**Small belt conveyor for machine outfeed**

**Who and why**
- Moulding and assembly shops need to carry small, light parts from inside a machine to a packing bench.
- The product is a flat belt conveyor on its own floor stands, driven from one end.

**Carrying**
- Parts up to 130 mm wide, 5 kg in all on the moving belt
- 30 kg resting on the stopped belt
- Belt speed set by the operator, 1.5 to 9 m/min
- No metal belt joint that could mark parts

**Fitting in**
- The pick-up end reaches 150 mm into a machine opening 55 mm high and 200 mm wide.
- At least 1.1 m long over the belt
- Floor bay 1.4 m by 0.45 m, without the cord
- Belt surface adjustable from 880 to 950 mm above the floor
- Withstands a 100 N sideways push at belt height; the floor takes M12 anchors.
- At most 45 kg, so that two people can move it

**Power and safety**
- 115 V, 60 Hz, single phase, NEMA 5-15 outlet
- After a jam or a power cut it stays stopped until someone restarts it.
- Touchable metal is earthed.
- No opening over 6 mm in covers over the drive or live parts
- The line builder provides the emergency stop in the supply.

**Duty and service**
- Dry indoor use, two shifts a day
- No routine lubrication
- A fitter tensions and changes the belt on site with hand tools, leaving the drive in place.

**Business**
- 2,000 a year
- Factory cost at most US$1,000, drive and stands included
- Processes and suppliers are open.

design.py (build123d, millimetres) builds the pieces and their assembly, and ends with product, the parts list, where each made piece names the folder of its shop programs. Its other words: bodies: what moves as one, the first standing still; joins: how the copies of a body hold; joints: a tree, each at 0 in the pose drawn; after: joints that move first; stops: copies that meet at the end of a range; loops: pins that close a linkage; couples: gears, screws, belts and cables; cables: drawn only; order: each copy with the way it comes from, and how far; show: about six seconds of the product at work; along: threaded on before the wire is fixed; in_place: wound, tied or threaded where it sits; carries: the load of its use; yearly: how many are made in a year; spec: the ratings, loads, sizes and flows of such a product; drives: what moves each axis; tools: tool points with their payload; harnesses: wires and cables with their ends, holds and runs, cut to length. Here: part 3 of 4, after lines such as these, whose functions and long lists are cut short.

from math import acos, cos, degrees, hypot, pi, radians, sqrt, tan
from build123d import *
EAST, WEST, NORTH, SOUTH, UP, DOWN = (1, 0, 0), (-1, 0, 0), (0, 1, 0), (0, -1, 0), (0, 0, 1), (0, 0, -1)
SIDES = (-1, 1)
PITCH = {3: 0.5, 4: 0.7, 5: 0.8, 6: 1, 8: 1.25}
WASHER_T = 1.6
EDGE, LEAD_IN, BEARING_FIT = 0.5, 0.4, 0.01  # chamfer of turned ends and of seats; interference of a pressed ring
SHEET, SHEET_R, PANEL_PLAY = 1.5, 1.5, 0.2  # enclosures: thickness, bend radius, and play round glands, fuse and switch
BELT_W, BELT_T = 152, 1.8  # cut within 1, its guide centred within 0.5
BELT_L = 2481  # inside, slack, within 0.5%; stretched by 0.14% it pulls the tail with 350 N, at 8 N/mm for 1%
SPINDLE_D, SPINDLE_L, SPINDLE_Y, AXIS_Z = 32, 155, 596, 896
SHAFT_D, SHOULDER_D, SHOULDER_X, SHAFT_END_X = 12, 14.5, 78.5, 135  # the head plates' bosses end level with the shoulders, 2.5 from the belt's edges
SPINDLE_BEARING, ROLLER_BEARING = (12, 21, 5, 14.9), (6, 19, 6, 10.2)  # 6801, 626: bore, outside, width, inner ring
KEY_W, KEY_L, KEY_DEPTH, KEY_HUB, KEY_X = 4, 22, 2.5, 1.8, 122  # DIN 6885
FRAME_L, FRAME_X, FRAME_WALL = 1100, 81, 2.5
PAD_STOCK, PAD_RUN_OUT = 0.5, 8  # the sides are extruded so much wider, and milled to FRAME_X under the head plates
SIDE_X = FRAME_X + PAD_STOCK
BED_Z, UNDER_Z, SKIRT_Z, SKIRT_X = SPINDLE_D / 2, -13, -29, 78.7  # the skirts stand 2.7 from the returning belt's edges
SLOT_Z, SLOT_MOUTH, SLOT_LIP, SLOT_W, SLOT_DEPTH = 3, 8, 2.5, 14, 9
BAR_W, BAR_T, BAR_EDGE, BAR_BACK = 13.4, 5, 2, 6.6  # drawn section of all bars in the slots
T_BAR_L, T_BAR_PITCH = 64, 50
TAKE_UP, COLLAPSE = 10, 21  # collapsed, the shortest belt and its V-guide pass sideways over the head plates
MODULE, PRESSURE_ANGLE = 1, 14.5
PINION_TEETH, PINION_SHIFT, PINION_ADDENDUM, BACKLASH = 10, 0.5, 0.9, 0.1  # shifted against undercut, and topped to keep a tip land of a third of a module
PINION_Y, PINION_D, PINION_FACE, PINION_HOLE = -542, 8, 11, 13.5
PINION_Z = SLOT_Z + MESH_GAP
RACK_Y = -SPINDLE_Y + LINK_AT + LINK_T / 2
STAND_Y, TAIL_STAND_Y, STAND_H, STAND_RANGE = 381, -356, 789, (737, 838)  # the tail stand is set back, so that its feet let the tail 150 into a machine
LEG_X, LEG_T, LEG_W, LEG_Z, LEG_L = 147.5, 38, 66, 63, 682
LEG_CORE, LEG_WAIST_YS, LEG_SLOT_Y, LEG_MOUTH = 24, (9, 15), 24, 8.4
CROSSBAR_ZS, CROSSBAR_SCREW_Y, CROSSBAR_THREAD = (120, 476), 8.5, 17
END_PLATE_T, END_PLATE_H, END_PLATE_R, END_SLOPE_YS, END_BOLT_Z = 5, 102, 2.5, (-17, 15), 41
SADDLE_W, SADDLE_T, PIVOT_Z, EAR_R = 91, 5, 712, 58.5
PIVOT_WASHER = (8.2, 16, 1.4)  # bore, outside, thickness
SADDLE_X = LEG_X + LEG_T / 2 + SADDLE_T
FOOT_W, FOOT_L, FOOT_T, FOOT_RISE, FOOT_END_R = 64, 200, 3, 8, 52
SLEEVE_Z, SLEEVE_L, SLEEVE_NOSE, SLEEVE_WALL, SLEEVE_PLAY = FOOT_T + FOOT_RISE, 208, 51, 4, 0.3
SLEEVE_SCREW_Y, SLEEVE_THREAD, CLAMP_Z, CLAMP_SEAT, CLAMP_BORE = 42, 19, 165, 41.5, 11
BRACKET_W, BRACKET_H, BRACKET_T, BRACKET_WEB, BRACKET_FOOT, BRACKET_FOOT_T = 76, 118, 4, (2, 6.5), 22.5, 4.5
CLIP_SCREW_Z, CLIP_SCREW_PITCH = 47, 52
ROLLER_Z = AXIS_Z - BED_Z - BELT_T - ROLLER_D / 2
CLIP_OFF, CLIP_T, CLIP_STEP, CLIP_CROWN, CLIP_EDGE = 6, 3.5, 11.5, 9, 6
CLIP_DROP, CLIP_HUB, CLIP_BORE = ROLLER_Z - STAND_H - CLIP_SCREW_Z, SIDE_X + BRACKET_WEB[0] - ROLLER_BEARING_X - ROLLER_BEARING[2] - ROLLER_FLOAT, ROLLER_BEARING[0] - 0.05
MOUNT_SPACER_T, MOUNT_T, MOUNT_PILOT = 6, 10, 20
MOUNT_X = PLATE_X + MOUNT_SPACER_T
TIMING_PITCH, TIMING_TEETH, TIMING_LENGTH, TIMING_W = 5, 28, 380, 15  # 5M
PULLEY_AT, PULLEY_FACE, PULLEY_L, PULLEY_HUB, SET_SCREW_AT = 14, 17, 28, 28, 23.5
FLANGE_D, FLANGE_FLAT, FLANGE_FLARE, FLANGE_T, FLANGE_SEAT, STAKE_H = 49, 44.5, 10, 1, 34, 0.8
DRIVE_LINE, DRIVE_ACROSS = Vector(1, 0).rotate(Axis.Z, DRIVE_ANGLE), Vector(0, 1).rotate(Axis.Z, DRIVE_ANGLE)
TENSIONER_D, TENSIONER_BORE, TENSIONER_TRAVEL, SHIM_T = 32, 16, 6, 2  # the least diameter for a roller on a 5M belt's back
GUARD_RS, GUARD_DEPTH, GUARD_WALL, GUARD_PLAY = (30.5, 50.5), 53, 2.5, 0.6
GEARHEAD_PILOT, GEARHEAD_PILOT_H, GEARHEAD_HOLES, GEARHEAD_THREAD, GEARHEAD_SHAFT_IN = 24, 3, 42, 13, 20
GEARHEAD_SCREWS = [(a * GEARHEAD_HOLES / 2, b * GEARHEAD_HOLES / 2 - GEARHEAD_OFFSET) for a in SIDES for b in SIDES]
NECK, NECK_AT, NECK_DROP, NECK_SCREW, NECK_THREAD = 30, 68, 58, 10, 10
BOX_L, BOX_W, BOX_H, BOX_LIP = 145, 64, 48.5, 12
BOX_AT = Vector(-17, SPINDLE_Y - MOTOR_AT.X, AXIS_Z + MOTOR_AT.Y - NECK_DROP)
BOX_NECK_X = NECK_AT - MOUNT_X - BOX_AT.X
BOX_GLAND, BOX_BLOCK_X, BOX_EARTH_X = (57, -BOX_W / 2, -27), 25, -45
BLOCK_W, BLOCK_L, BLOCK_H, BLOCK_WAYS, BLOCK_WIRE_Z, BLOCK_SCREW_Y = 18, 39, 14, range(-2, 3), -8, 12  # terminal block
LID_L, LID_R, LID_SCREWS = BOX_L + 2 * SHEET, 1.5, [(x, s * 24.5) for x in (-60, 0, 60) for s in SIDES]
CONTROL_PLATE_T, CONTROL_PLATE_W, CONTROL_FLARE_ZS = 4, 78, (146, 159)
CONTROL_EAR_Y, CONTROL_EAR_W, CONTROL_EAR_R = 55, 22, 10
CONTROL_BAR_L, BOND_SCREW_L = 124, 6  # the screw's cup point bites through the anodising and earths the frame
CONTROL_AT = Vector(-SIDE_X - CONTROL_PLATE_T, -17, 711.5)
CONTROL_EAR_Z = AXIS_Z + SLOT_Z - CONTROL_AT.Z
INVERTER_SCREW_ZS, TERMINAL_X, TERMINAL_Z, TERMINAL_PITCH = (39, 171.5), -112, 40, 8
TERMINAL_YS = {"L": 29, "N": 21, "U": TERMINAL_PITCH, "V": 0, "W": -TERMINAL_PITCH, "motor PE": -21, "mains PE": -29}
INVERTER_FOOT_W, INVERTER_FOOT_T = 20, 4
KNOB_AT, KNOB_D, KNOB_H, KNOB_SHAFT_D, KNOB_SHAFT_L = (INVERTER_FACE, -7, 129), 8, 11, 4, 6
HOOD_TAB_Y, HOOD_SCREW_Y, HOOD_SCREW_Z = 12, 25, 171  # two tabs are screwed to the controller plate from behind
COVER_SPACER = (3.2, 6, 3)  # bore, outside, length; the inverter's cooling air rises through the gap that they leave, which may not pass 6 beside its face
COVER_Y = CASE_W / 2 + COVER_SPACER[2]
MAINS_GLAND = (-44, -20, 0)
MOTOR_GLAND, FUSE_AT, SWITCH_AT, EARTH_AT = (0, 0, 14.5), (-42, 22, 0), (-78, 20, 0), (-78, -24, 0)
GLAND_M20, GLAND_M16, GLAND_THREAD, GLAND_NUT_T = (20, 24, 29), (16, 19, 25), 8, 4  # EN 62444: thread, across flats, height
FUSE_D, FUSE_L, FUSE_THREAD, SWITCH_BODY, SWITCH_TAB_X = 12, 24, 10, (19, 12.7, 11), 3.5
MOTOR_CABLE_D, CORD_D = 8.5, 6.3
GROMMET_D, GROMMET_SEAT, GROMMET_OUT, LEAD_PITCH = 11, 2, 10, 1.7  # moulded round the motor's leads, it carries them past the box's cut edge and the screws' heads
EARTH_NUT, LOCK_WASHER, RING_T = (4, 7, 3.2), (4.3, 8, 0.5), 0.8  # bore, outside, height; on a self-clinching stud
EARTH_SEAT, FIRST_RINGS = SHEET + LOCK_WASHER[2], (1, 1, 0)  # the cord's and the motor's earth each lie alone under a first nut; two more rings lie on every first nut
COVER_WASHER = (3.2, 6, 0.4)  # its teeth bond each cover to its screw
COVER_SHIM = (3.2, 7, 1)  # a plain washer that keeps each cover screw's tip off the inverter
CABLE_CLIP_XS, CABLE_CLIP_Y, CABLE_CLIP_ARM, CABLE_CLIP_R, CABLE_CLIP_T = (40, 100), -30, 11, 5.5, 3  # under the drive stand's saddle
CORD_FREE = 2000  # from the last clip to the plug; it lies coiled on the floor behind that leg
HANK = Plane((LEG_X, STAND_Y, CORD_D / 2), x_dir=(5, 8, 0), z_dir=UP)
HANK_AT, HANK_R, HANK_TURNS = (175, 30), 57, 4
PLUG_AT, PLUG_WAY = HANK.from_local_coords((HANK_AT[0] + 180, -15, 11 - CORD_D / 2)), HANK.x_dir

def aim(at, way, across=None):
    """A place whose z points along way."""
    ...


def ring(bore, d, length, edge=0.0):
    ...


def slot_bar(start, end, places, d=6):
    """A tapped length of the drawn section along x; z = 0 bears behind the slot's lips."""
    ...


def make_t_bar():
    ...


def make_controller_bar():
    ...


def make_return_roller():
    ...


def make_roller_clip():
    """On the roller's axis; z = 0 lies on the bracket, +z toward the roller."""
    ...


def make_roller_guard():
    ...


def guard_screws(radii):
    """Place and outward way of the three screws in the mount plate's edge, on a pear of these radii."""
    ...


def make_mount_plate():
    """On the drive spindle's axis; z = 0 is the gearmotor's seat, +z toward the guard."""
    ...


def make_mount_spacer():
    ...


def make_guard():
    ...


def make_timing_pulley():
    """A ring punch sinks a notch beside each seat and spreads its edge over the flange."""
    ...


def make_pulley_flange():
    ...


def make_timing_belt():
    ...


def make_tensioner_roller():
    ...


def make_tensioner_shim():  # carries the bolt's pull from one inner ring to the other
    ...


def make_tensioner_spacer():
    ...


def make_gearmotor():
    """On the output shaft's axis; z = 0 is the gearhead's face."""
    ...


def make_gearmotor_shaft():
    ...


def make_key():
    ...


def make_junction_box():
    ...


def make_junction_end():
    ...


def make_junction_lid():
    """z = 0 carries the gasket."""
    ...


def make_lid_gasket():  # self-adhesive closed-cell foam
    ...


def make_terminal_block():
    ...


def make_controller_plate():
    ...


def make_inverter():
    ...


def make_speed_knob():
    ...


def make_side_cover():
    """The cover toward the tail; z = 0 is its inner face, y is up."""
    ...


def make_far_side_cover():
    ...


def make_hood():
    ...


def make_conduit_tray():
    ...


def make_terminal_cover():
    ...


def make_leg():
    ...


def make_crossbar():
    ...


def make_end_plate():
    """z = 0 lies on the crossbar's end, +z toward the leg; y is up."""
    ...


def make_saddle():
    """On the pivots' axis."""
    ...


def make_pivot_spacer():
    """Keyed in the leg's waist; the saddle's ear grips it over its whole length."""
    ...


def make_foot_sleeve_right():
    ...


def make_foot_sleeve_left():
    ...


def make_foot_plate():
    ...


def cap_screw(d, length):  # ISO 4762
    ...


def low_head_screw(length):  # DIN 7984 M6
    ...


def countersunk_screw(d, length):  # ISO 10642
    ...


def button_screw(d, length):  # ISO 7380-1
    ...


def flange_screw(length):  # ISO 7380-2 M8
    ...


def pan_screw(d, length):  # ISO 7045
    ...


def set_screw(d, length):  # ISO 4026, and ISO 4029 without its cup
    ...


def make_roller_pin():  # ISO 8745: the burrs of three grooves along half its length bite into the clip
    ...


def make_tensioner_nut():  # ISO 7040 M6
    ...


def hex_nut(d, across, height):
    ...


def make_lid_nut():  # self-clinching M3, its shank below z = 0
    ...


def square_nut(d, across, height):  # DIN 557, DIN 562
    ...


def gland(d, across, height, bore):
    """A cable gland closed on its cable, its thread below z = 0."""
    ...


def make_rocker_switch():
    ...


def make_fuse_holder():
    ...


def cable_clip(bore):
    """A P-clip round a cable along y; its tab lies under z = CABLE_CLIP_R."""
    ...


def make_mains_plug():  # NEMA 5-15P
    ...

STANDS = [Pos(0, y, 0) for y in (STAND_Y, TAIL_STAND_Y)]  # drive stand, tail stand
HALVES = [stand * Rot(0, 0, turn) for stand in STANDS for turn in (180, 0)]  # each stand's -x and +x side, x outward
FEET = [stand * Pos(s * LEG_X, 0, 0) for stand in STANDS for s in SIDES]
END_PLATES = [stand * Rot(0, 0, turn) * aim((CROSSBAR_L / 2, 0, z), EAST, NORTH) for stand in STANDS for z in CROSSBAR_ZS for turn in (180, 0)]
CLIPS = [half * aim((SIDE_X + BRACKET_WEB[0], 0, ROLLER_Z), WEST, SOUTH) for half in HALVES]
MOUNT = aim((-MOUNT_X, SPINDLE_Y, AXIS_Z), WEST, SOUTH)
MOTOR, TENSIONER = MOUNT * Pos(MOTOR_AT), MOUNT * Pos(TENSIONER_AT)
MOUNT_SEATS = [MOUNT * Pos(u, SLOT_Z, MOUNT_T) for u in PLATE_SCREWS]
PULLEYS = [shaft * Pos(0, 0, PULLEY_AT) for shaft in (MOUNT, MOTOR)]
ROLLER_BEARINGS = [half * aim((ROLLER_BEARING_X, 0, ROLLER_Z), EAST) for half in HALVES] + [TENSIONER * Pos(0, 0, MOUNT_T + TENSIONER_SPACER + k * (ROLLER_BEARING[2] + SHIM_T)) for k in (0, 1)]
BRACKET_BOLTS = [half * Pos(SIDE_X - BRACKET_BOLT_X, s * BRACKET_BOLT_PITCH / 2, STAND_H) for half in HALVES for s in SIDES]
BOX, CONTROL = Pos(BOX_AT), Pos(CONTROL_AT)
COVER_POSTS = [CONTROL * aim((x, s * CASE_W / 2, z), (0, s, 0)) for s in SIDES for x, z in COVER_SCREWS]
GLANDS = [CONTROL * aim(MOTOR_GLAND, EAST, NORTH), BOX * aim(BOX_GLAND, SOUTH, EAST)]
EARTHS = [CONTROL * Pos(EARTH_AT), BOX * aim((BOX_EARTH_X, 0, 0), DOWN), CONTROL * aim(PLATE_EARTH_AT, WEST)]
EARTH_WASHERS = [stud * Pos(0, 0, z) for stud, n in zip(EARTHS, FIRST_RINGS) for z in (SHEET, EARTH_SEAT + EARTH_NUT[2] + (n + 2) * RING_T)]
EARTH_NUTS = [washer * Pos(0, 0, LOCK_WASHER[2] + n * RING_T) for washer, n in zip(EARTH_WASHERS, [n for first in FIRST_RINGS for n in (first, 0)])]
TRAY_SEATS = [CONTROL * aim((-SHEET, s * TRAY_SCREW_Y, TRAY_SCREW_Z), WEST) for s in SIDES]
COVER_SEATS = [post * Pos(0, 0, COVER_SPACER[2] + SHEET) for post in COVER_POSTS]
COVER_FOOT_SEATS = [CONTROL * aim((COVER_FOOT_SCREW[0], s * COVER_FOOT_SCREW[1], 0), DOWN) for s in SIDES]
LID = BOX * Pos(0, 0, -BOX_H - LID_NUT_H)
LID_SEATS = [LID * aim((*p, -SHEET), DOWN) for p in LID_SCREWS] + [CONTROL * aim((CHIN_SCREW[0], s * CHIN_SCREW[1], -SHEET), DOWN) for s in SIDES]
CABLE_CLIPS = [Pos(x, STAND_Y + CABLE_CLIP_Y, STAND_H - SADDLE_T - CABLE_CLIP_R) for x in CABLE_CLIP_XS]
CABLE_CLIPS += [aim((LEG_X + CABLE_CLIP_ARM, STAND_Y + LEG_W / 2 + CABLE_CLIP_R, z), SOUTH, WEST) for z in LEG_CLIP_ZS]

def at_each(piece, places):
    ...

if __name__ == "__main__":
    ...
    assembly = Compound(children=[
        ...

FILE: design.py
        *at_each(make_t_bar(), [half * aim((FRAME_X - SLOT_LIP, 0, AXIS_Z + SLOT_Z), EAST, NORTH) for half in HALVES] + [foot * aim((0, LEG_W / 2 - SLOT_LIP, SLEEVE_Z + CLAMP_Z), NORTH, UP) for foot in FEET]),  # T-bar
        *at_each(low_head_screw(12), [half * aim((SIDE_X + BRACKET_T, s * T_BAR_PITCH / 2, AXIS_Z + SLOT_Z), EAST) for half in HALVES for s in SIDES]),  # Bracket screw
        *at_each(cap_screw(6, 16), [bolt * aim((0, 0, -SADDLE_T - WASHER_T), DOWN) for bolt in BRACKET_BOLTS]),  # Saddle bolt
        *at_each(ring(6.4, 12, WASHER_T), [bolt * aim((0, 0, -SADDLE_T), DOWN) for bolt in BRACKET_BOLTS] + [TENSIONER * aim((0, 0, 0), DOWN)] + MOUNT_SEATS),  # Washer
        *at_each(square_nut(6, 10, 5), [bolt * Pos(0, 0, BRACKET_FOOT_T) for bolt in BRACKET_BOLTS]),  # Bracket nut
        *at_each(make_return_roller(), [stand * aim((0, 0, ROLLER_Z), EAST) for stand in STANDS]),  # Return roller
        *at_each(make_roller_clip(), CLIPS),  # Roller clip
        *at_each(make_roller_guard(), [stand * aim((0, 0, ROLLER_Z), EAST, NORTH) for stand in STANDS]),  # Roller guard
        *at_each(make_roller_pin(), [clip * Pos(0, 0, CLIP_OFF) for clip in CLIPS]),  # Roller pin
        *at_each(button_screw(5, 8), [clip * Pos(s * CLIP_SCREW_PITCH / 2, -CLIP_DROP, CLIP_T) for clip in CLIPS for s in SIDES]),  # Clip screw
        *at_each(ring(ROLLER_BEARING[0], ROLLER_BEARING[3], ROLLER_BEARING[2]), ROLLER_BEARINGS),  # Roller bearing inner
        *at_each(ring(ROLLER_BEARING[3] + 0.1, ROLLER_BEARING[1], ROLLER_BEARING[2], 0.3), ROLLER_BEARINGS),  # Roller bearing outer

        MOUNT * make_mount_plate(),  # Mount plate-1
        MOUNT * Pos(0, 0, -MOUNT_SPACER_T) * make_mount_spacer(),  # Mount spacer-1
        *at_each(cap_screw(6, 30), [seat * Pos(0, 0, WASHER_T) for seat in MOUNT_SEATS]),  # Mount screw
        MOTOR * make_gearmotor(),  # Gearmotor-1
        BOX * Pos(BOX_NECK_X, 0, -GROMMET_OUT) * ring(0, GROMMET_D, GROMMET_OUT + GROMMET_SEAT, EDGE),  # Lead grommet-1
        MOTOR * make_gearmotor_shaft(),  # Gearmotor shaft-1
        *at_each(countersunk_screw(6, 20), [MOTOR * Pos(*p, MOUNT_T) for p in GEARHEAD_SCREWS]),  # Gearmotor screw
        *at_each(make_key(), [shaft * Pos(SHAFT_D / 2 - KEY_DEPTH, 0, KEY_X - MOUNT_X) for shaft in (MOUNT, MOTOR)]),  # Key
        *at_each(make_timing_pulley(), PULLEYS),  # Timing pulley
        *at_each(make_pulley_flange(), [pulley * aim((0, 0, z), way, EAST) for pulley in PULLEYS for z, way in ((FLANGE_T, DOWN), (FLANGE_T + PULLEY_FACE, UP))]),  # Pulley flange
        *at_each(set_screw(5, 6), [pulley * aim((SHAFT_D / 2 - KEY_DEPTH + KEY_W + 6, 0, SET_SCREW_AT), EAST) for pulley in PULLEYS]),  # Set screw
        PULLEYS[0] * Pos(0, 0, FLANGE_T + (PULLEY_FACE - TIMING_W) / 2) * make_timing_belt(),  # Timing belt-1
        TENSIONER * Pos(0, 0, MOUNT_T) * make_tensioner_spacer(),  # Tensioner spacer-1
        ROLLER_BEARINGS[5] * Pos(0, 0, -SHIM_T / 2) * make_tensioner_roller(),  # Tensioner roller-1
        ROLLER_BEARINGS[5] * Pos(0, 0, -SHIM_T) * make_tensioner_shim(),  # Tensioner shim-1
        ROLLER_BEARINGS[5] * Pos(0, 0, ROLLER_BEARING[2]) * cap_screw(6, 40),  # Tensioner bolt-1
        TENSIONER * aim((0, 0, -WASHER_T), DOWN) * make_tensioner_nut(),  # Tensioner nut-1
        MOUNT * make_guard(),  # Guard-1
        *at_each(button_screw(4, 10), [MOUNT * aim(at, out) for at, out in guard_screws([r - 0.05 for r in GUARD_RS])]),  # Guard screw

        BOX * make_junction_box(),  # Junction box-1
        *at_each(make_junction_end(), [BOX * aim((s * BOX_L / 2, 0, -BOX_H / 2), (s, 0, 0), NORTH) for s in SIDES]),  # Junction end
        *at_each(pan_screw(4, 8), [BOX * aim((BOX_NECK_X, s * NECK_SCREW, -SHEET), DOWN) for s in SIDES]),  # Junction box screw
        *at_each(make_lid_nut(), [BOX * aim((*p, -BOX_H), DOWN) for p in LID_SCREWS]),  # Lid nut
        LID * make_junction_lid(),  # Junction lid-1
        LID * make_lid_gasket(),  # Lid gasket-1
        BOX * Pos(BOX_BLOCK_X, 0, -SHEET) * make_terminal_block(),  # Terminal block-1
        *at_each(pan_screw(3, 16), [BOX * aim((BOX_BLOCK_X, s * BLOCK_SCREW_Y, -SHEET - BLOCK_H), DOWN) for s in SIDES]),  # Terminal block screw
        *at_each(pan_screw(3, 6), [seat * Pos(0, 0, COVER_WASHER[2]) for seat in LID_SEATS]),  # Lid screw
        CONTROL * make_controller_plate(),  # Controller plate-1
        CONTROL * aim((CONTROL_PLATE_T + PAD_STOCK + SLOT_LIP, 0, CONTROL_EAR_Z), WEST, NORTH) * make_controller_bar(),  # Controller bar-1
        *at_each(button_screw(6, 12), [CONTROL * aim((0, s * CONTROL_EAR_Y, CONTROL_EAR_Z), WEST) for s in SIDES]),  # Controller screw
        CONTROL * aim((CONTROL_PLATE_T + PAD_STOCK + SLOT_DEPTH - BOND_SCREW_L, 0, CONTROL_EAR_Z), WEST) * set_screw(6, BOND_SCREW_L),  # Bonding screw-1
        CONTROL * make_inverter(),  # Inverter-1
        CONTROL * aim(KNOB_AT, WEST, UP) * make_speed_knob(),  # Speed knob-1
        *at_each(pan_screw(4, 8), [CONTROL * aim((-INVERTER_FOOT_T, 0, z), WEST) for z in INVERTER_SCREW_ZS]),  # Inverter screw
        CONTROL * make_conduit_tray(),  # Conduit tray-1
        *at_each(pan_screw(4, 6), [seat * Pos(0, 0, LOCK_WASHER[2]) for seat in TRAY_SEATS]),  # Tray screw
        CONTROL * make_hood(),  # Hood-1
        *at_each(countersunk_screw(3, 6), [CONTROL * aim((CONTROL_PLATE_T, s * HOOD_SCREW_Y, HOOD_SCREW_Z), EAST) for s in SIDES]),  # Hood rear screw
        CONTROL * aim((0, -COVER_Y, 0), SOUTH, EAST) * make_side_cover(),  # Side cover-1
        CONTROL * aim((0, COVER_Y, 0), SOUTH, EAST) * make_far_side_cover(),  # Far side cover-1
        *at_each(ring(*COVER_SPACER), COVER_POSTS),  # Cover spacer
        *at_each(ring(*COVER_WASHER), LID_SEATS + COVER_SEATS + COVER_FOOT_SEATS),  # Cover washer
        *at_each(ring(*COVER_SHIM), [seat * Pos(0, 0, COVER_WASHER[2]) for seat in COVER_SEATS]),  # Cover shim
        *at_each(pan_screw(3, 8), [seat * Pos(0, 0, COVER_WASHER[2] + COVER_SHIM[2]) for seat in COVER_SEATS]),  # Cover screw
        *at_each(pan_screw(3, 6), [seat * Pos(0, 0, COVER_WASHER[2]) for seat in COVER_FOOT_SEATS]),  # Cover foot screw
        CONTROL * make_terminal_cover(),  # Terminal cover-1
        CONTROL * aim(MAINS_GLAND, DOWN, EAST) * gland(*GLAND_M20, CORD_D),  # Mains gland-1
        CONTROL * Pos(MAINS_GLAND) * Pos(0, 0, SHEET) * hex_nut(*GLAND_M20[:2], GLAND_NUT_T),  # Mains gland nut-1
        *at_each(gland(*GLAND_M16, MOTOR_CABLE_D), GLANDS),  # Motor gland
        *at_each(hex_nut(*GLAND_M16[:2], GLAND_NUT_T), [place * aim((0, 0, -SHEET), DOWN, EAST) for place in GLANDS]),  # Motor gland nut
        CONTROL * aim(SWITCH_AT, DOWN, EAST) * make_rocker_switch(),  # Mains switch-1
        CONTROL * aim(FUSE_AT, DOWN, EAST) * make_fuse_holder(),  # Fuse holder-1
        CONTROL * Pos(FUSE_AT) * Pos(0, 0, SHEET) * hex_nut(FUSE_D, 15, 3),  # Fuse holder nut-1
        *at_each(ring(0, 4, 12), EARTHS[:2]),  # Earth stud
        EARTHS[2] * aim((0, 0, -CONTROL_PLATE_T), DOWN) * pan_screw(4, 16),  # Earth screw-1
        *at_each(hex_nut(*EARTH_NUT), EARTH_NUTS),  # Earth nut
        *at_each(ring(*LOCK_WASHER), EARTH_WASHERS + TRAY_SEATS),  # Toothed washer
        CABLE_CLIPS[0] * cable_clip(MOTOR_CABLE_D),  # Motor cable clip-1
        *at_each(cable_clip(CORD_D), CABLE_CLIPS[1:]),  # Cord clip
        *at_each(slot_bar(-6, 6, (0,), 4), [clip * aim((CABLE_CLIP_ARM, 0, CABLE_CLIP_R + SLOT_LIP), DOWN, NORTH) for clip in CABLE_CLIPS[2:]]),  # Slot nut
        *at_each(pan_screw(4, 8), [clip * aim((CABLE_CLIP_ARM, 0, CABLE_CLIP_R - CABLE_CLIP_T), DOWN) for clip in CABLE_CLIPS[:2]]),  # Cable clip screw
        *at_each(pan_screw(4, 10), [clip * aim((CABLE_CLIP_ARM, 0, CABLE_CLIP_R - CABLE_CLIP_T), DOWN) for clip in CABLE_CLIPS[2:]]),  # Leg clip screw
        aim(PLUG_AT, PLUG_WAY, Vector(UP).cross(PLUG_WAY)) * make_mains_plug(),  # Mains plug-1

        *at_each(make_saddle(), [stand * Pos(0, 0, PIVOT_Z) for stand in STANDS]),  # Saddle
        *at_each(make_pivot_spacer(), [half * aim((LEG_X + LEG_CORE / 2, 0, PIVOT_Z), EAST, UP) for half in HALVES]),  # Pivot spacer
        *at_each(button_screw(8, 25), [half * aim((SADDLE_X + PIVOT_WASHER[2], 0, PIVOT_Z), EAST) for half in HALVES]),  # Pivot screw
        *at_each(ring(*PIVOT_WASHER), [half * aim((SADDLE_X, 0, PIVOT_Z), EAST) for half in HALVES]),  # Spring washer
        *at_each(make_leg(), [half * Pos(LEG_X, 0, LEG_Z) for half in HALVES]),  # Leg
        *at_each(make_crossbar(), [stand * aim((0, 0, z), EAST, DOWN) for stand in STANDS for z in CROSSBAR_ZS]),  # Crossbar
        *at_each(make_end_plate(), END_PLATES),  # End plate
        *at_each(countersunk_screw(6, 20), [plate * Pos(s * CROSSBAR_SCREW_Y, 0, END_PLATE_T) for plate in END_PLATES for s in SIDES]),  # Crossbar screw
        *at_each(flange_screw(12), [plate * aim((s * LEG_SLOT_Y, s * END_BOLT_Z, 0), DOWN) for plate in END_PLATES for s in SIDES]),  # End plate bolt
        *at_each(square_nut(8, 13, 4), [plate * Pos(s * LEG_SLOT_Y, s * END_BOLT_Z, END_PLATE_T + SLOT_LIP) for plate in END_PLATES for s in SIDES]),  # Leg nut
        *at_each(make_foot_sleeve_left(), [foot * Pos(0, 0, SLEEVE_Z) for foot in FEET[::2]]),  # Foot sleeve left
        *at_each(make_foot_sleeve_right(), [foot * Pos(0, 0, SLEEVE_Z) for foot in FEET[1::2]]),  # Foot sleeve right

        *at_each(cap_screw(6, 16), [foot * aim((0, CLAMP_SEAT, SLEEVE_Z + CLAMP_Z + s * T_BAR_PITCH / 2), NORTH) for foot in FEET for s in SIDES]),  # Clamp screw
        *at_each(make_foot_plate(), FEET),  # Foot plate
        *at_each(button_screw(6, 20), [foot * aim((0, s * SLEEVE_SCREW_Y, FOOT_RISE), DOWN) for foot in FEET for s in SIDES]),  # Foot screw
    ])


def made(name, material, finish, **more):
    return name, {"folder": name.lower().replace(" ", "_").replace("-", "_"), "material": material, "finish": finish, **more}


def thread(male, d, start, end, pitch=None):
    return {"male": male, "d": d, "pitch": pitch or PITCH[d], "from": list(start), "to": list(end)}


def axial(male, d, start, end, pitch=None):
    return [thread(male, d, (0, 0, start), (0, 0, end), pitch)]


def some(name, *numbers):
    return [f"{name}-{n}" for n in numbers]


def batch(name, count, k=0):
    """The k-th set of so many copies."""
    return some(name, *range(k * count + 1, (k + 1) * count + 1))


def put(copies, way=None, travel=40):
    step = {"put": [copies] if isinstance(copies, str) else copies}
    return {**step, "from": list(way), "travel": travel} if way else step


def group(name, *steps):
    return {"group": name, "steps": list(steps)}


def bearing(kind, n):
    return [f"{kind} bearing inner-{n}", f"{kind} bearing outer-{n}"]


def from_guard(way):
    """A direction of the bottom drive in the product's frame."""
    return [0, -way.X, way.Y]


def feet_of(k):
    return [c for name, count in (("Foot sleeve left", 1), ("Foot sleeve right", 1), ("Foot plate", 2), ("Foot screw", 4), ("Clamp screw", 4)) for c in batch(name, count, k)] + batch("T-bar", 2, k + 2)


def legs_of(k):
    return [c for name, count in (("Leg", 2), ("Crossbar", 2), ("End plate", 4), ("Crossbar screw", 8), ("End plate bolt", 8), ("Leg nut", 8), ("Pivot spacer", 2), ("Spring washer", 2), ("Pivot screw", 2)) for c in batch(name, count, k)]


def stand_steps(k):
    """Builds one stand from its -x leg."""
    bars, legs = (2 * k, 2 * k + 1), batch("Leg", 2, k)
    steps = []
    for b in bars:
        steps.append(group(f"crossbar {b + 1}", put(f"Crossbar-{b + 1}"),
                           *[s for e, way in ((2 * b, WEST), (2 * b + 1, EAST)) for s in (put(f"End plate-{e + 1}", way), put(batch("Crossbar screw", 2, e), way))]))
    for i, hand in enumerate(("left", "right")):
        n = 2 * k + i
        steps.append(group(f"leg {n + 1}", put(legs[i]), *[put(batch("Leg nut", 2, 2 * b + i), UP, LEG_L) for b in bars], put(f"T-bar-{n + 5}", DOWN, SLEEVE_L)))
        steps.append(group(f"foot {n + 1}", put(f"Foot sleeve {hand}-{k + 1}"), put(f"Foot plate-{n + 1}", DOWN), put(batch("Foot screw", 2, n), DOWN)))
    frame = [put(f"@leg {2 * k + 1}"), *[s for b in bars for s in (put(f"@crossbar {b + 1}", EAST), put(batch("End plate bolt", 2, 2 * b), EAST))],
             put(f"@leg {2 * k + 2}", EAST), *[put(batch("End plate bolt", 2, 2 * b + 1), WEST) for b in bars]]
    if k == 0:
        frame.append(put(batch("Slot nut", 2), UP, LEG_L))
    for n, way in ((2 * k, WEST), (2 * k + 1, EAST)):
        frame += [put(f"@foot {n + 1}", DOWN, SLEEVE_L), put(batch("Clamp screw", 2, n), NORTH), put(f"Pivot spacer-{n + 1}", way)]
    return steps + [group(f"stand {k + 1}", *frame, put(f"Saddle-{k + 1}", UP, 120),
                          *[put(f"{name}-{2 * k + i}", way) for i, way in ((1, WEST), (2, EAST)) for name in ("Spring washer", "Pivot screw")])]


def hinge(name, on, moves, at, **more):
    return {"name": name, "type": "hinge", "on": on, "moves": moves, "at": list(at), "axis": list(WEST), **more}


def slide(name, on, moves, at, axis, span, **more):
    return {"name": name, "type": "slide", "on": on, "moves": moves, "at": list(at), "axis": list(axis), "range": span, **more}


def in_tray(x, y, z):
    return list(CONTROL_AT + Vector(x, y, z))


def in_box(x, y, z):
    return list(BOX_AT + Vector(x, y, z))


def wire_end(on, by, at, out, **more):
    return {"on": on, "by": by, "at": list(at), "out": list(out), **more}


def cord_hank():
    """Points along the free cord, from the plug inward; each turn lies on the one before."""
    return [list(HANK.from_local_coords(Vector(*HANK_AT, CORD_D * angle / 360) + Vector(0, -HANK_R).rotate(Axis.Z, -angle))) for angle in range(0, 360 * HANK_TURNS + 1, 45)]


def inverter_terminal(name):
    return wire_end("Inverter-1", "ferrule", in_tray(TERMINAL_X, TERMINAL_YS[name], TERMINAL_Z), DOWN, row=list(SOUTH), pitch=TERMINAL_PITCH)


def earth_ring(k, layer, out):
    """A ring terminal on the k-th earth point, over so many others."""
    stud, height = Plane(EARTHS[k]), EARTH_SEAT + layer * RING_T + EARTH_NUT[2] * (layer >= FIRST_RINGS[k])
    return wire_end(("Earth stud-1", "Earth stud-2", "Earth screw-1")[k], "ring M4", stud.offset(height).origin, Vector(out).normalized(), row=list(stud.z_dir))


def block_terminals(side):
    return wire_end("Terminal block-1", "ferrule", in_box(BOX_BLOCK_X + side * BLOCK_W / 2, 0, BLOCK_WIRE_Z - SHEET), (side, 0, 0), row=list(NORTH), pitch=TERMINAL_PITCH)


PROFILE, PLATE, STEEL, BRIGHT, PRESSING = "aluminium 6063-T6", "aluminium 6061-T6", "mild steel S235", "free-cutting steel 11SMnPb30", "steel DC01"
ANODISED, GREY_ANODISED, BLACK, GREY = "aluminium", "#77787c anodised", "black paint", "#8e8e8c paint"
NICKEL, YELLOW_ZINC = "chrome", "#a39a1c paint"  # nickel plate, and zinc plate with a yellow passivation
BELT = f"endless urethane conveyor belt {BELT_W} x {BELT_T} x {BELT_L}, finger spliced, with welded K5 V-guide"
GEARMOTOR = "parallel-shaft gear motor 230 V three-phase 20 W 100 rpm, with thermal protector, a normally closed contact on two leads"
INVERTER = "variable-frequency drive, 115 V single-phase in, 230 V three-phase 2.6 A out, IP20, with keypad, speed knob and latching trip input"
PHASES = [(1, "U", "brown"), (2, "V", "black"), (3, "W", "grey")]
PROTECTOR = [(4, "TRIP supply", "red"), (5, "TRIP input", "white")]
SEALED_BEARING = "ball bearing 6801-2RS C3, 12 x 21 x 5"
SEALED_ROLLER_BEARING = "ball bearing 626-2RS, 6 x 19 x 6"
RACK_RATIO = pi * MODULE * PINION_TEETH / 360
HEIGHTS = [h - STAND_H for h in STAND_RANGE]
SLOPE = 3.6  # degrees, within the 3.8 that one stand's travel gives; the pivots have no stop, and both stands together give 7.8 with the brackets shifted

product = {
    "name": "Flat belt conveyor with end drive",
    "yearly": 2000,
    "pieces": {
        **dict([
            made("Frame", PROFILE, ANODISED), made("Bedplate", PROFILE, "dark grey anodised"),
            made("Head plate A", "aluminium A380", BLACK), made("Head plate B", "aluminium A380", BLACK), made("Drive head plate", "aluminium A380", BLACK),
            made("Cross link", PLATE, ANODISED), made("Slide bar", BRIGHT, "zinc steel"), made("T-bar", BRIGHT, "zinc steel"), made("Controller bar", BRIGHT, "zinc steel"),
            made("Drive spindle", "steel C45", "zinc steel"), made("Idler spindle", "steel C45", "zinc steel"), made("Magnet sleeve", "stainless steel 303", "stainless steel"),
            made("Aligning ring", BRIGHT, "blackened steel"), made("Drive stop", BRIGHT, "zinc steel"),
            made("Rack", "steel C45", "blackened steel"), made("Pinion", "steel C45", "blackened steel"), made("Pinion bush", "acetal (POM)", "black plastic"),
            made("Bracket", PROFILE, ANODISED), made("Return roller", PLATE, ANODISED), made("Roller clip", "PA6-GF30", "black plastic"), made("Roller guard", PROFILE, ANODISED),
            made("Mount plate", PLATE, ANODISED), made("Mount spacer", PLATE, ANODISED), made("Guard", "ABS", "#8e8e8c plastic"),
            made("Timing pulley", PLATE, ANODISED, set=True), made("Pulley flange", PRESSING, "zinc steel"),
            made("Tensioner roller", PLATE, ANODISED), made("Tensioner spacer", BRIGHT, "zinc steel"), made("Tensioner shim", BRIGHT, "zinc steel"),
            made("Junction box", PRESSING, GREY), made("Junction end", PRESSING, GREY), made("Junction lid", PRESSING, GREY), made("Lid gasket", "foam", "black rubber"),
            made("Controller plate", "structural steel S355", "zinc steel"),
            made("Conduit tray", PRESSING, GREY), made("Hood", PRESSING, GREY), made("Side cover", PRESSING, GREY), made("Far side cover", PRESSING, GREY), made("Terminal cover", PRESSING, GREY),
            made("Saddle", STEEL, BLACK), made("Pivot spacer", BRIGHT, "zinc steel"), made("Leg", PROFILE, GREY_ANODISED), made("Crossbar", PROFILE, GREY_ANODISED),
            made("End plate", "aluminium 5052-H32", GREY_ANODISED), made("Foot sleeve left", PROFILE, BLACK), made("Foot sleeve right", PROFILE, BLACK), made("Foot plate", STEEL, "dark grey paint")]),
        "Belt": {"bought": BELT, "material": "rubber PU", "finish": "#cfd0d2 plastic", "grams": 800},  # urethane on polyester fabric
        "Timing belt": {"bought": f"timing belt {TIMING_LENGTH}-5M-{TIMING_W}", "material": "rubber CR", "finish": "black rubber", "grams": 22},  # chloroprene on glass cords
        "Spindle bearing inner": {"bought": SEALED_BEARING, "material": "bearing steel 100Cr6", "finish": "steel", "grams": 2},
        "Spindle bearing outer": {"bought": SEALED_BEARING, "material": "bearing steel 100Cr6", "finish": "steel", "grams": 4},
        "Roller bearing inner": {"bought": SEALED_ROLLER_BEARING, "material": "bearing steel 100Cr6", "finish": "steel", "grams": 2.5},
        "Roller bearing outer": {"bought": SEALED_ROLLER_BEARING, "material": "bearing steel 100Cr6", "finish": "steel", "grams": 5.5},
        "Gearmotor": {"bought": GEARMOTOR, "material": "aluminium A380", "finish": GREY, "grams": 1500,
                      "threads": [thread(False, 6, (*p, 0), (*p, -GEARHEAD_THREAD)) for p in GEARHEAD_SCREWS]
                      + [thread(False, 4, (s * NECK_SCREW, -NECK_DROP, -NECK_AT), (s * NECK_SCREW, NECK_THREAD - NECK_DROP, -NECK_AT)) for s in SIDES]},
        "Gearmotor shaft": {"bought": GEARMOTOR, "material": "steel C45", "finish": "steel", "grams": 55},
        "Inverter": {"bought": INVERTER, "material": "PC-ABS V0", "finish": "black plastic", "grams": 900},
        "Speed knob": {"bought": INVERTER, "material": "ABS", "finish": "dark grey plastic", "grams": 1},
        "Mains switch": {"bought": "SWITCH rocker"},
        "Fuse holder": {"bought": "panel fuse holder with fuse 5 x 20 T4 A 250 V", "material": "PBT-GF30 V0", "finish": "black plastic", "grams": 7, "threads": axial(True, FUSE_D, 0, -FUSE_THREAD, 1)},
        "Fuse holder nut": {"bought": "panel nut M12x1", "material": "PA6", "finish": "black plastic", "grams": 0.5, "threads": axial(False, FUSE_D, 0, 3, 1)},
        "Terminal block": {"bought": "terminal block 5-way 2.5 mm2 400 V", "material": "PA6 V0", "finish": "white plastic", "grams": 18},
        "Mains gland": {"bought": "cable gland M20x1.5", "material": "PA6", "finish": "#8e8e8c plastic", "grams": 10, "threads": axial(True, 20, 0, -GLAND_THREAD, 1.5)},
        "Mains gland nut": {"bought": "gland lock nut M20x1.5", "material": "PA6", "finish": "#8e8e8c plastic", "grams": 1, "threads": axial(False, 20, 0, GLAND_NUT_T, 1.5)},
        "Motor gland": {"bought": "cable gland M16x1.5 with screen contact", "material": "brass C360", "finish": NICKEL, "grams": 24, "threads": axial(True, 16, 0, -GLAND_THREAD, 1.5)},
        "Motor gland nut": {"bought": "gland lock nut M16x1.5", "material": "brass C360", "finish": NICKEL, "grams": 4, "threads": axial(False, 16, 0, GLAND_NUT_T, 1.5)},
        "Motor cable clip": {"bought": "P-clip for 8.5 mm cable", "material": "PA6", "finish": "black plastic", "grams": 1},
        "Cord clip": {"bought": "P-clip for 6.4 mm cable", "material": "PA6", "finish": "black plastic", "grams": 1},
        "Cover spacer": {"bought": "round spacer 3.2 x 6 x 3, nickel-plated brass", "material": "brass C360", "finish": NICKEL, "grams": 0.5},
        "Slot nut": {"bought": "slot nut M4 for an 8 mm slot", "material": "cold-heading steel C10C", "finish": "zinc steel", "grams": 5, "threads": axial(False, 4, 0, -BAR_T)},
        "Mains plug": {"bought": "moulded mains plug NEMA 5-15P 125 V 15 A", "material": "PVC", "finish": "black plastic", "grams": 28},
        "Lead grommet": {"bought": GEARMOTOR, "material": "rubber EPDM", "finish": "black rubber", "grams": 0.3},
        "Roller pin": {"bought": "grooved pin ISO 8745 6x16", "material": BRIGHT, "finish": "steel", "grams": 3.5},
        "Stop pin": {"bought": "spring pin ISO 8752 3x10", "material": "spring steel", "finish": "blackened steel", "grams": 0.35},
        "Spring washer": {"bought": "serrated spring washer M8, 8.2 x 16 x 1.4", "material": "spring steel", "finish": "blackened steel", "grams": 1.6},
        "Toothed washer": {"bought": "toothed lock washer DIN 6798 A 4.3", "material": "spring steel", "finish": "zinc steel", "grams": 0.15},
        "Cover washer": {"bought": "toothed lock washer DIN 6798 A 3.2", "material": "spring steel", "finish": "zinc steel", "grams": 0.06},
        "Cover shim": {"bought": "plain washer 3.2 x 7 x 1", "material": STEEL, "finish": "zinc steel", "grams": 0.24},
        "Bonding screw": {"bought": "cup-point set screw ISO 4029 M6x6", "material": "alloy steel 42CrMo4", "finish": "zinc steel", "grams": 0.8, "threads": axial(True, 6, 0, -BOND_SCREW_L)},
        "Key": {"bought": "parallel key DIN 6885 A 4x4x22", "material": "steel C45", "finish": "steel", "grams": 2.7},
        "Bracket screw": {"bought": "low-head socket screw DIN 7984 M6x12", "material": "bolt steel 23MnB4", "finish": "zinc steel", "grams": 4.6, "threads": axial(True, 6, 0, -12)},
        "End plate bolt": {"bought": "flanged button screw M8x12, yellow zinc", "material": "bolt steel 23MnB4", "finish": YELLOW_ZINC, "grams": 9, "threads": axial(True, 8, 0, -12)},
        "Bracket nut": {"bought": "square nut DIN 557 M6", "material": "cold-heading steel C10C", "finish": "zinc steel", "grams": 2.9, "threads": axial(False, 6, 0, 5)},
        "Leg nut": {"bought": "square nut DIN 562 M8", "material": "cold-heading steel C10C", "finish": "zinc steel", "grams": 4, "threads": axial(False, 8, 0, 4)},
        **{name: {"bought": size, "finish": "zinc steel"} for name, size in (
            ("Head plate screw", "ISO10642 M6x12"), ("Link screw", "ISO10642 M5x16"), ("Mount screw", "ISO4762 M6x30"), ("Clip screw", "ISO7380 M5x8"),
            ("Guard screw", "ISO7380 M4x10"), ("Controller screw", "ISO7380 M6x12"))},
        **{name: {"bought": size} for name, size in (
            ("Magnet", "MAGNET 6.35x6.35"), ("Washer", "ISO7089 M6"), ("Set screw", "ISO4026 M5x6"),
            ("Bedplate screw", "ISO10642 M4x8"), ("Rack screw", "ISO4762 M3x8"), ("Rack washer", "ISO7089 M3"), ("Drive stop screw", "ISO4762 M4x10"),
            ("Gearmotor screw", "ISO10642 M6x20"), ("Crossbar screw", "ISO10642 M6x20"), ("Saddle bolt", "ISO4762 M6x16"), ("Clamp screw", "ISO4762 M6x16"),
            ("Tensioner bolt", "ISO4762 M6x40"), ("Tensioner nut", "ISO7040 M6"),
            ("Pivot screw", "ISO7380 M8x25"), ("Foot screw", "ISO7380 M6x20"),
            ("Junction box screw", "ISO7045 M4x8"), ("Terminal block screw", "ISO7045 M3x16"), ("Lid screw", "ISO7045 M3x6"), ("Inverter screw", "ISO7045 M4x8"),
            ("Tray screw", "ISO7045 M4x6"), ("Cover screw", "ISO7045 M3x8"), ("Hood rear screw", "ISO10642 M3x6"), ("Earth screw", "ISO7045 M4x16"),
            ("Lid nut", "CLINCH M3"), ("Cover foot screw", "ISO7045 M3x6"),
            ("Earth stud", "STUD M4x12"), ("Earth nut", "ISO4032 M4"), ("Cable clip screw", "ISO7045 M4x8"), ("Leg clip screw", "ISO7045 M4x10"))},
    },
    "bodies": {  # both belts are listed with the frame though they run, and the plug with the feet though it lies loose
        "feet": feet_of(0) + feet_of(1) + ["Mains plug-1"],
        "drive legs": legs_of(0) + some("Cord clip", 2, 3) + batch("Leg clip screw", 2) + batch("Slot nut", 2),
        "frame": [c for name, count in (
            ("Frame", 1), ("Bedplate", 1), ("Bedplate screw", 6), ("Belt", 1), ("Drive head plate", 1), ("Drive stop", 2), ("Drive stop screw", 2), ("Pinion bush", 2), ("Saddle", 2),
            ("Bracket", 4), ("T-bar", 4), ("Bracket screw", 8), ("Saddle bolt", 8), ("Washer", 8), ("Bracket nut", 8),
            ("Roller clip", 4), ("Roller guard", 2), ("Roller pin", 4), ("Clip screw", 8), ("Roller bearing inner", 4),
            ("Mount plate", 1), ("Mount spacer", 1), ("Mount screw", 2), ("Gearmotor", 1), ("Gearmotor screw", 4), ("Timing belt", 1), ("Guard", 1), ("Guard screw", 3),
            ("Junction box", 1), ("Junction end", 2), ("Junction box screw", 2), ("Junction lid", 1), ("Lid gasket", 1), ("Lid nut", 6), ("Terminal block", 1), ("Terminal block screw", 2), ("Lid screw", 8),
            ("Controller plate", 1), ("Controller bar", 1), ("Controller screw", 2), ("Bonding screw", 1), ("Inverter", 1), ("Inverter screw", 2), ("Conduit tray", 1), ("Tray screw", 2),
            ("Hood", 1), ("Hood rear screw", 2), ("Side cover", 1), ("Far side cover", 1), ("Cover spacer", 4), ("Cover shim", 4), ("Cover screw", 4), ("Cover foot screw", 2), ("Cover washer", 14),
            ("Terminal cover", 1), ("Mains gland", 1), ("Mains gland nut", 1), ("Motor gland", 2), ("Motor gland nut", 2),
            ("Mains switch", 1), ("Fuse holder", 1), ("Fuse holder nut", 1), ("Earth stud", 2), ("Earth screw", 1), ("Earth nut", 6), ("Toothed washer", 8), ("Lead grommet", 1),
            ("Motor cable clip", 1), ("Cord clip", 1), ("Cable clip screw", 2)) for c in batch(name, count)]
        + ["Head plate A-2", "Cross link-2", *some("Washer", 10, 11), *some("Head plate screw", 5, 6), *some("Slide bar", 3, 4), *some("Link screw", 3, 4), *some("Spindle bearing outer", 3, 4), *some("Aligning ring", 3, 4)],
        "tail legs": legs_of(1),
        "tail": ["Head plate A-1", "Head plate B-1", "Cross link-1", *batch("Head plate screw", 4),
                 *[c for name in ("Slide bar", "Link screw", "Spindle bearing outer", "Aligning ring", "Rack", "Rack washer", "Rack screw", "Stop pin") for c in batch(name, 2)]],
        "pinion": ["Pinion-1"],
        "idler spindle": ["Idler spindle-1", "Magnet sleeve-1", "Magnet-1", *some("Spindle bearing inner", 1, 2)],
        "drive spindle": ["Drive spindle-1", "Key-1", "Timing pulley-1", "Set screw-1", *some("Pulley flange", 1, 2), *some("Spindle bearing inner", 3, 4)],
        "motor shaft": ["Gearmotor shaft-1", "Key-2", "Timing pulley-2", "Set screw-2", *some("Pulley flange", 3, 4)],
        "tensioner": ["Tensioner spacer-1", "Tensioner shim-1", "Tensioner bolt-1", "Tensioner nut-1", "Washer-9", *some("Roller bearing inner", 5, 6)],
        "tensioner roller": ["Tensioner roller-1", *some("Roller bearing outer", 5, 6)],
        **{f"return roller {k + 1}": [f"Return roller-{k + 1}", *batch("Roller bearing outer", 2, k)] for k in (0, 1)},
        "knob": ["Speed knob-1"],
    },
    "joins": [
        *[[f"Spindle bearing inner-{n}", spindle, "press"] for n, spindle in enumerate(["Idler spindle-1"] * 2 + ["Drive spindle-1"] * 2, 1)],
        *[[f"Roller bearing outer-{n}", roller, "press"] for n, roller in enumerate(some("Return roller", 1, 1, 2, 2) + ["Tensioner roller-1"] * 2, 1)],
        *[[f"Spindle bearing outer-{n}", f"Aligning ring-{n}", "press"] for n in (1, 2, 3, 4)],
        *[[f"Roller pin-{n}", f"Roller clip-{n}", "press"] for n in (1, 2, 3, 4)],
        *[[f"Timing pulley-{(n + 1) // 2}", f"Pulley flange-{n}", "stake"] for n in (1, 2, 3, 4)],
        *[[f"Stop pin-{n}", f"Rack-{n}", "press"] for n in (1, 2)],
        *[[f"Pinion bush-{n}", "Frame-1", "press"] for n in (1, 2)],
        ["Magnet sleeve-1", "Idler spindle-1", "glue"], ["Magnet-1", "Magnet sleeve-1", "glue"],
        ["Earth stud-1", "Conduit tray-1", "press"], ["Earth stud-2", "Junction box-1", "press"],  # self-clinching, their heads flush in the sheet
        *[[nut, "Junction box-1", "press"] for nut in batch("Lid nut", 6)],
        ["Mains switch-1", "Conduit tray-1", "snap"],
        *[[f"Junction end-{n}", "Junction box-1", "weld"] for n in (1, 2)],  # TIG, fused along the whole seam
        ["Lid gasket-1", "Junction lid-1", "glue"],
    ],
    "joints": [
        slide("drive stand height", "feet", "drive legs", (LEG_X, STAND_Y, CLAMP_Z), UP, HEIGHTS, holds_by=["T-bar-6", "Leg-2"], comes_out=True),
        slide("tail stand height", "feet", "tail legs", (LEG_X, TAIL_STAND_Y, CLAMP_Z), UP, HEIGHTS, holds_by=["T-bar-8", "Leg-4"], comes_out=True),
        hinge("slope", "drive legs", "frame", (0, STAND_Y, PIVOT_Z), range=[-SLOPE, SLOPE], holds_by=["Spring washer-1", "Saddle-1"]),
        hinge("belt drive", "frame", "drive spindle", (0, SPINDLE_Y, AXIS_Z)),
        hinge("motor", "frame", "motor shaft", MOTOR.position),
        slide("take-up", "frame", "tail", (0, RACK_Y, AXIS_Z), SOUTH, [-COLLAPSE, TAKE_UP], holds_by=["Slide bar-1", "Frame-1"]),
        hinge("pinion", "frame", "pinion", (0, PINION_Y, AXIS_Z + PINION_Z), range=[-COLLAPSE / RACK_RATIO, TAKE_UP / RACK_RATIO]),
        hinge("idler", "tail", "idler spindle", (0, -SPINDLE_Y, AXIS_Z)),
        slide("timing belt tension", "frame", "tensioner", TENSIONER.position, from_guard(-DRIVE_ACROSS), [-TENSIONER_TRAVEL / 2, TENSIONER_TRAVEL / 2], holds_by=["Tensioner spacer-1", "Mount plate-1"]),
        hinge("tensioner roller", "tensioner", "tensioner roller", TENSIONER.position),
        *[hinge(f"return roller {k}", "frame", f"return roller {k}", (0, y, ROLLER_Z)) for k, y in ((1, STAND_Y), (2, TAIL_STAND_Y))],
        hinge("speed", "frame", "knob", CONTROL_AT + Vector(KNOB_AT), range=[-135, 135], holds_by=["Inverter-1", "Speed knob-1"]),
    ],
    "stops": [
        {"joint": "take-up", "at": -COLLAPSE, "between": ["Cross link-1", "Frame-1"]},
        {"joint": "take-up", "at": TAKE_UP, "between": ["Stop pin-1", "Frame-1"]},
        {"joint": "drive stand height", "at": HEIGHTS[0], "between": ["Leg-1", "Foot plate-1"]},
        {"joint": "tail stand height", "at": HEIGHTS[0], "between": ["Leg-3", "Foot plate-3"]},
        *[{"joint": "timing belt tension", "at": s * TENSIONER_TRAVEL / 2, "between": ["Tensioner bolt-1", "Mount plate-1"]} for s in SIDES],
    ],
    "loops": [{"between": ["frame", "tail legs"], "type": "slot", "at": [0, TAIL_STAND_Y, PIVOT_Z], "axis": list(WEST), "along": list(NORTH)}],  # both saddles' slots share this float
    "couples": [  # no belt is crossed: the rollers so marked run on its back
        {"follows": "motor", "drive": "belt drive", "between": ["Timing pulley-2", "Timing pulley-1"], "belt": "Timing belt-1"},
        {"follows": "tensioner roller", "drive": "belt drive", "between": ["Tensioner roller-1", "Timing pulley-1"], "belt": "Timing belt-1", "crossed": True},
        {"follows": "idler", "drive": "belt drive", "between": ["Idler spindle-1", "Drive spindle-1"], "belt": "Belt-1"},
        *[{"follows": f"return roller {k}", "drive": "belt drive", "between": [f"Return roller-{k}", "Drive spindle-1"], "belt": "Belt-1", "crossed": True} for k in (1, 2)],
        {"follows": "take-up", "drive": "pinion", "ratio": RACK_RATIO, "between": ["Rack-1", "Pinion-1"]},
    ],
    # 20 W less 19% in the gearhead and 3% in the timing belt are 1.5 N m at 100 rpm, and twice that at breakdown.
    "drives": [{"joint": "belt drive", "by": ["Gearmotor-1", "Gearmotor shaft-1"], "rated": 1.5, "peak": 3, "speed": 600, "brake": False}],
    "tools": [{"on": "Belt-1", "at": [0, 0, AXIS_Z + BED_Z + BELT_T], "payload_kg": 6}],
    "carries": [{"on": ["Bedplate-1"], "newtons": 353}],
    # Supply: 115 V 60 Hz, 1 A, from the plug, which isolates the machine, through the fuse and the switch in the live core to the inverter.
    # Earth: to the tray's stud, by wire to the inverter and to the controller plate's earth screw, and through the plate's bar and the bonding screw to the frame.
    # Motor: 230 V three-phase, 0.2 A, from the inverter, which doubles the supply, through the screened cable to the junction box's block;
    # the earth core and the motor's earth lead meet on the box's stud. Both glands grip the bared braid, and its sleeved drain wire is earthed at both ends.
    # Overload: the motor's thermal protector, 24 V 5 mA, holds the inverter's trip input through the cable's own screened pair. When it opens, or a wire
    # breaks, the inverter cuts its output and stays off until it is reset and started at the keypad; it does not restart after a loss of supply either.
    # Control: knob, run and stop keys and lamps are the inverter's own.
    # The wires that leave a jacket or a braid are that cable's own cores, unbroken
    "harnesses": [
        {"name": "Mains", "after": "Cable clip screw-2",
         "ends": {"plug": wire_end("Mains plug-1", "mould", PLUG_AT, -PLUG_WAY),
                  "jacket": {"on": "Mains gland-1", "by": "strip", "at": in_tray(*MAINS_GLAND[:2], 14), "along": list(UP)},
                  "fuse": wire_end("Fuse holder-1", "solder", in_tray(*FUSE_AT[:2], FUSE_L), UP),
                  "neutral": inverter_terminal("N"), "earth": earth_ring(0, 0, NORTH)},
         "holds": {"ankle": {"by": "Cord clip-2", "at": list(CABLE_CLIPS[2].position), "along": list(UP)},
                   "knee": {"by": "Cord clip-3", "at": list(CABLE_CLIPS[3].position), "along": list(UP)},
                   "clip": {"by": "Cord clip-1", "at": list(CABLE_CLIPS[1].position), "along": list(SOUTH)},
                   "gland": {"by": "Mains gland-1", "at": in_tray(*MAINS_GLAND[:2], -10), "along": list(UP)},
                   "fork": {"at": in_tray(*MAINS_GLAND[:2], 22), "along": list(UP)}},
         "runs": [["plug", CORD_FREE, *cord_hank(), [190, 450, 95], "ankle", 320, "knee", 230, [125, 425, 745], "clip", 525, [20, 190, 750], [-85, 35, 680], [-110, -8, 652], "gland", 24, "jacket", 8, "fork"],
                  ["fork", 50, "fuse"], ["fork", 95, in_tray(-75, 0, 32), in_tray(-100, 15, 22), "neutral"], ["fork", 105, "earth"]],
         "cables": [{"kind": "3x1.0 cable", "d": CORD_D, "from": "plug", "to": "jacket", "cores": [["L", "1", "1", "black", 1], ["N", "2", "2", "white", 1], ["PE", "3", "3", "green-yellow"]]}],
         "wires": [["L", "jacket.1", "fuse.1", "1.0 mm2 black", 1], ["N", "jacket.2", "neutral.1", "1.0 mm2 white", 1], ["PE", "jacket.3", "earth.1", "1.0 mm2 green-yellow"]]},
        {"name": "Fused live", "after": "Cable clip screw-2",
         "ends": {"fuse": wire_end("Fuse holder-1", "solder", in_tray(FUSE_AT[0] - 4.5, FUSE_AT[1], 19), WEST),
                  "switch": wire_end("Mains switch-1", "spade 4.8", in_tray(SWITCH_AT[0] + SWITCH_TAB_X, SWITCH_AT[1], 14), UP)},
         "runs": [["fuse", 41, "switch"]],
         "wires": [["L fused", "fuse.1", "switch.1", "1.0 mm2 black", 1]]},
        {"name": "Switched live", "after": "Cable clip screw-2",
         "ends": {"switch": wire_end("Mains switch-1", "spade 4.8", in_tray(SWITCH_AT[0] - SWITCH_TAB_X, SWITCH_AT[1], 14), UP), "live": inverter_terminal("L")},
         "runs": [["switch", 46, "live"]],
         "wires": [["L switched", "switch.1", "live.1", "1.0 mm2 black", 1]]},
        {"name": "Earth link", "after": "Earth nut-3",
         "ends": {"stud": earth_ring(0, 1, WEST), "earth": inverter_terminal("mains PE")},
         "runs": [["stud", 42, "earth"]],
         "wires": [["PE", "stud.1", "earth.1", "1.0 mm2 green-yellow"]]},
        {"name": "Frame earth", "after": "Earth nut-3",
         "ends": {"stud": earth_ring(0, 2, (3, -2, 0)), "plate": earth_ring(2, 0, (0, -1, -1))},
         "runs": [["stud", 75, in_tray(-40, -34, 14), "plate"]],
         "wires": [["PE", "stud.1", "plate.1", "1.0 mm2 green-yellow"]]},
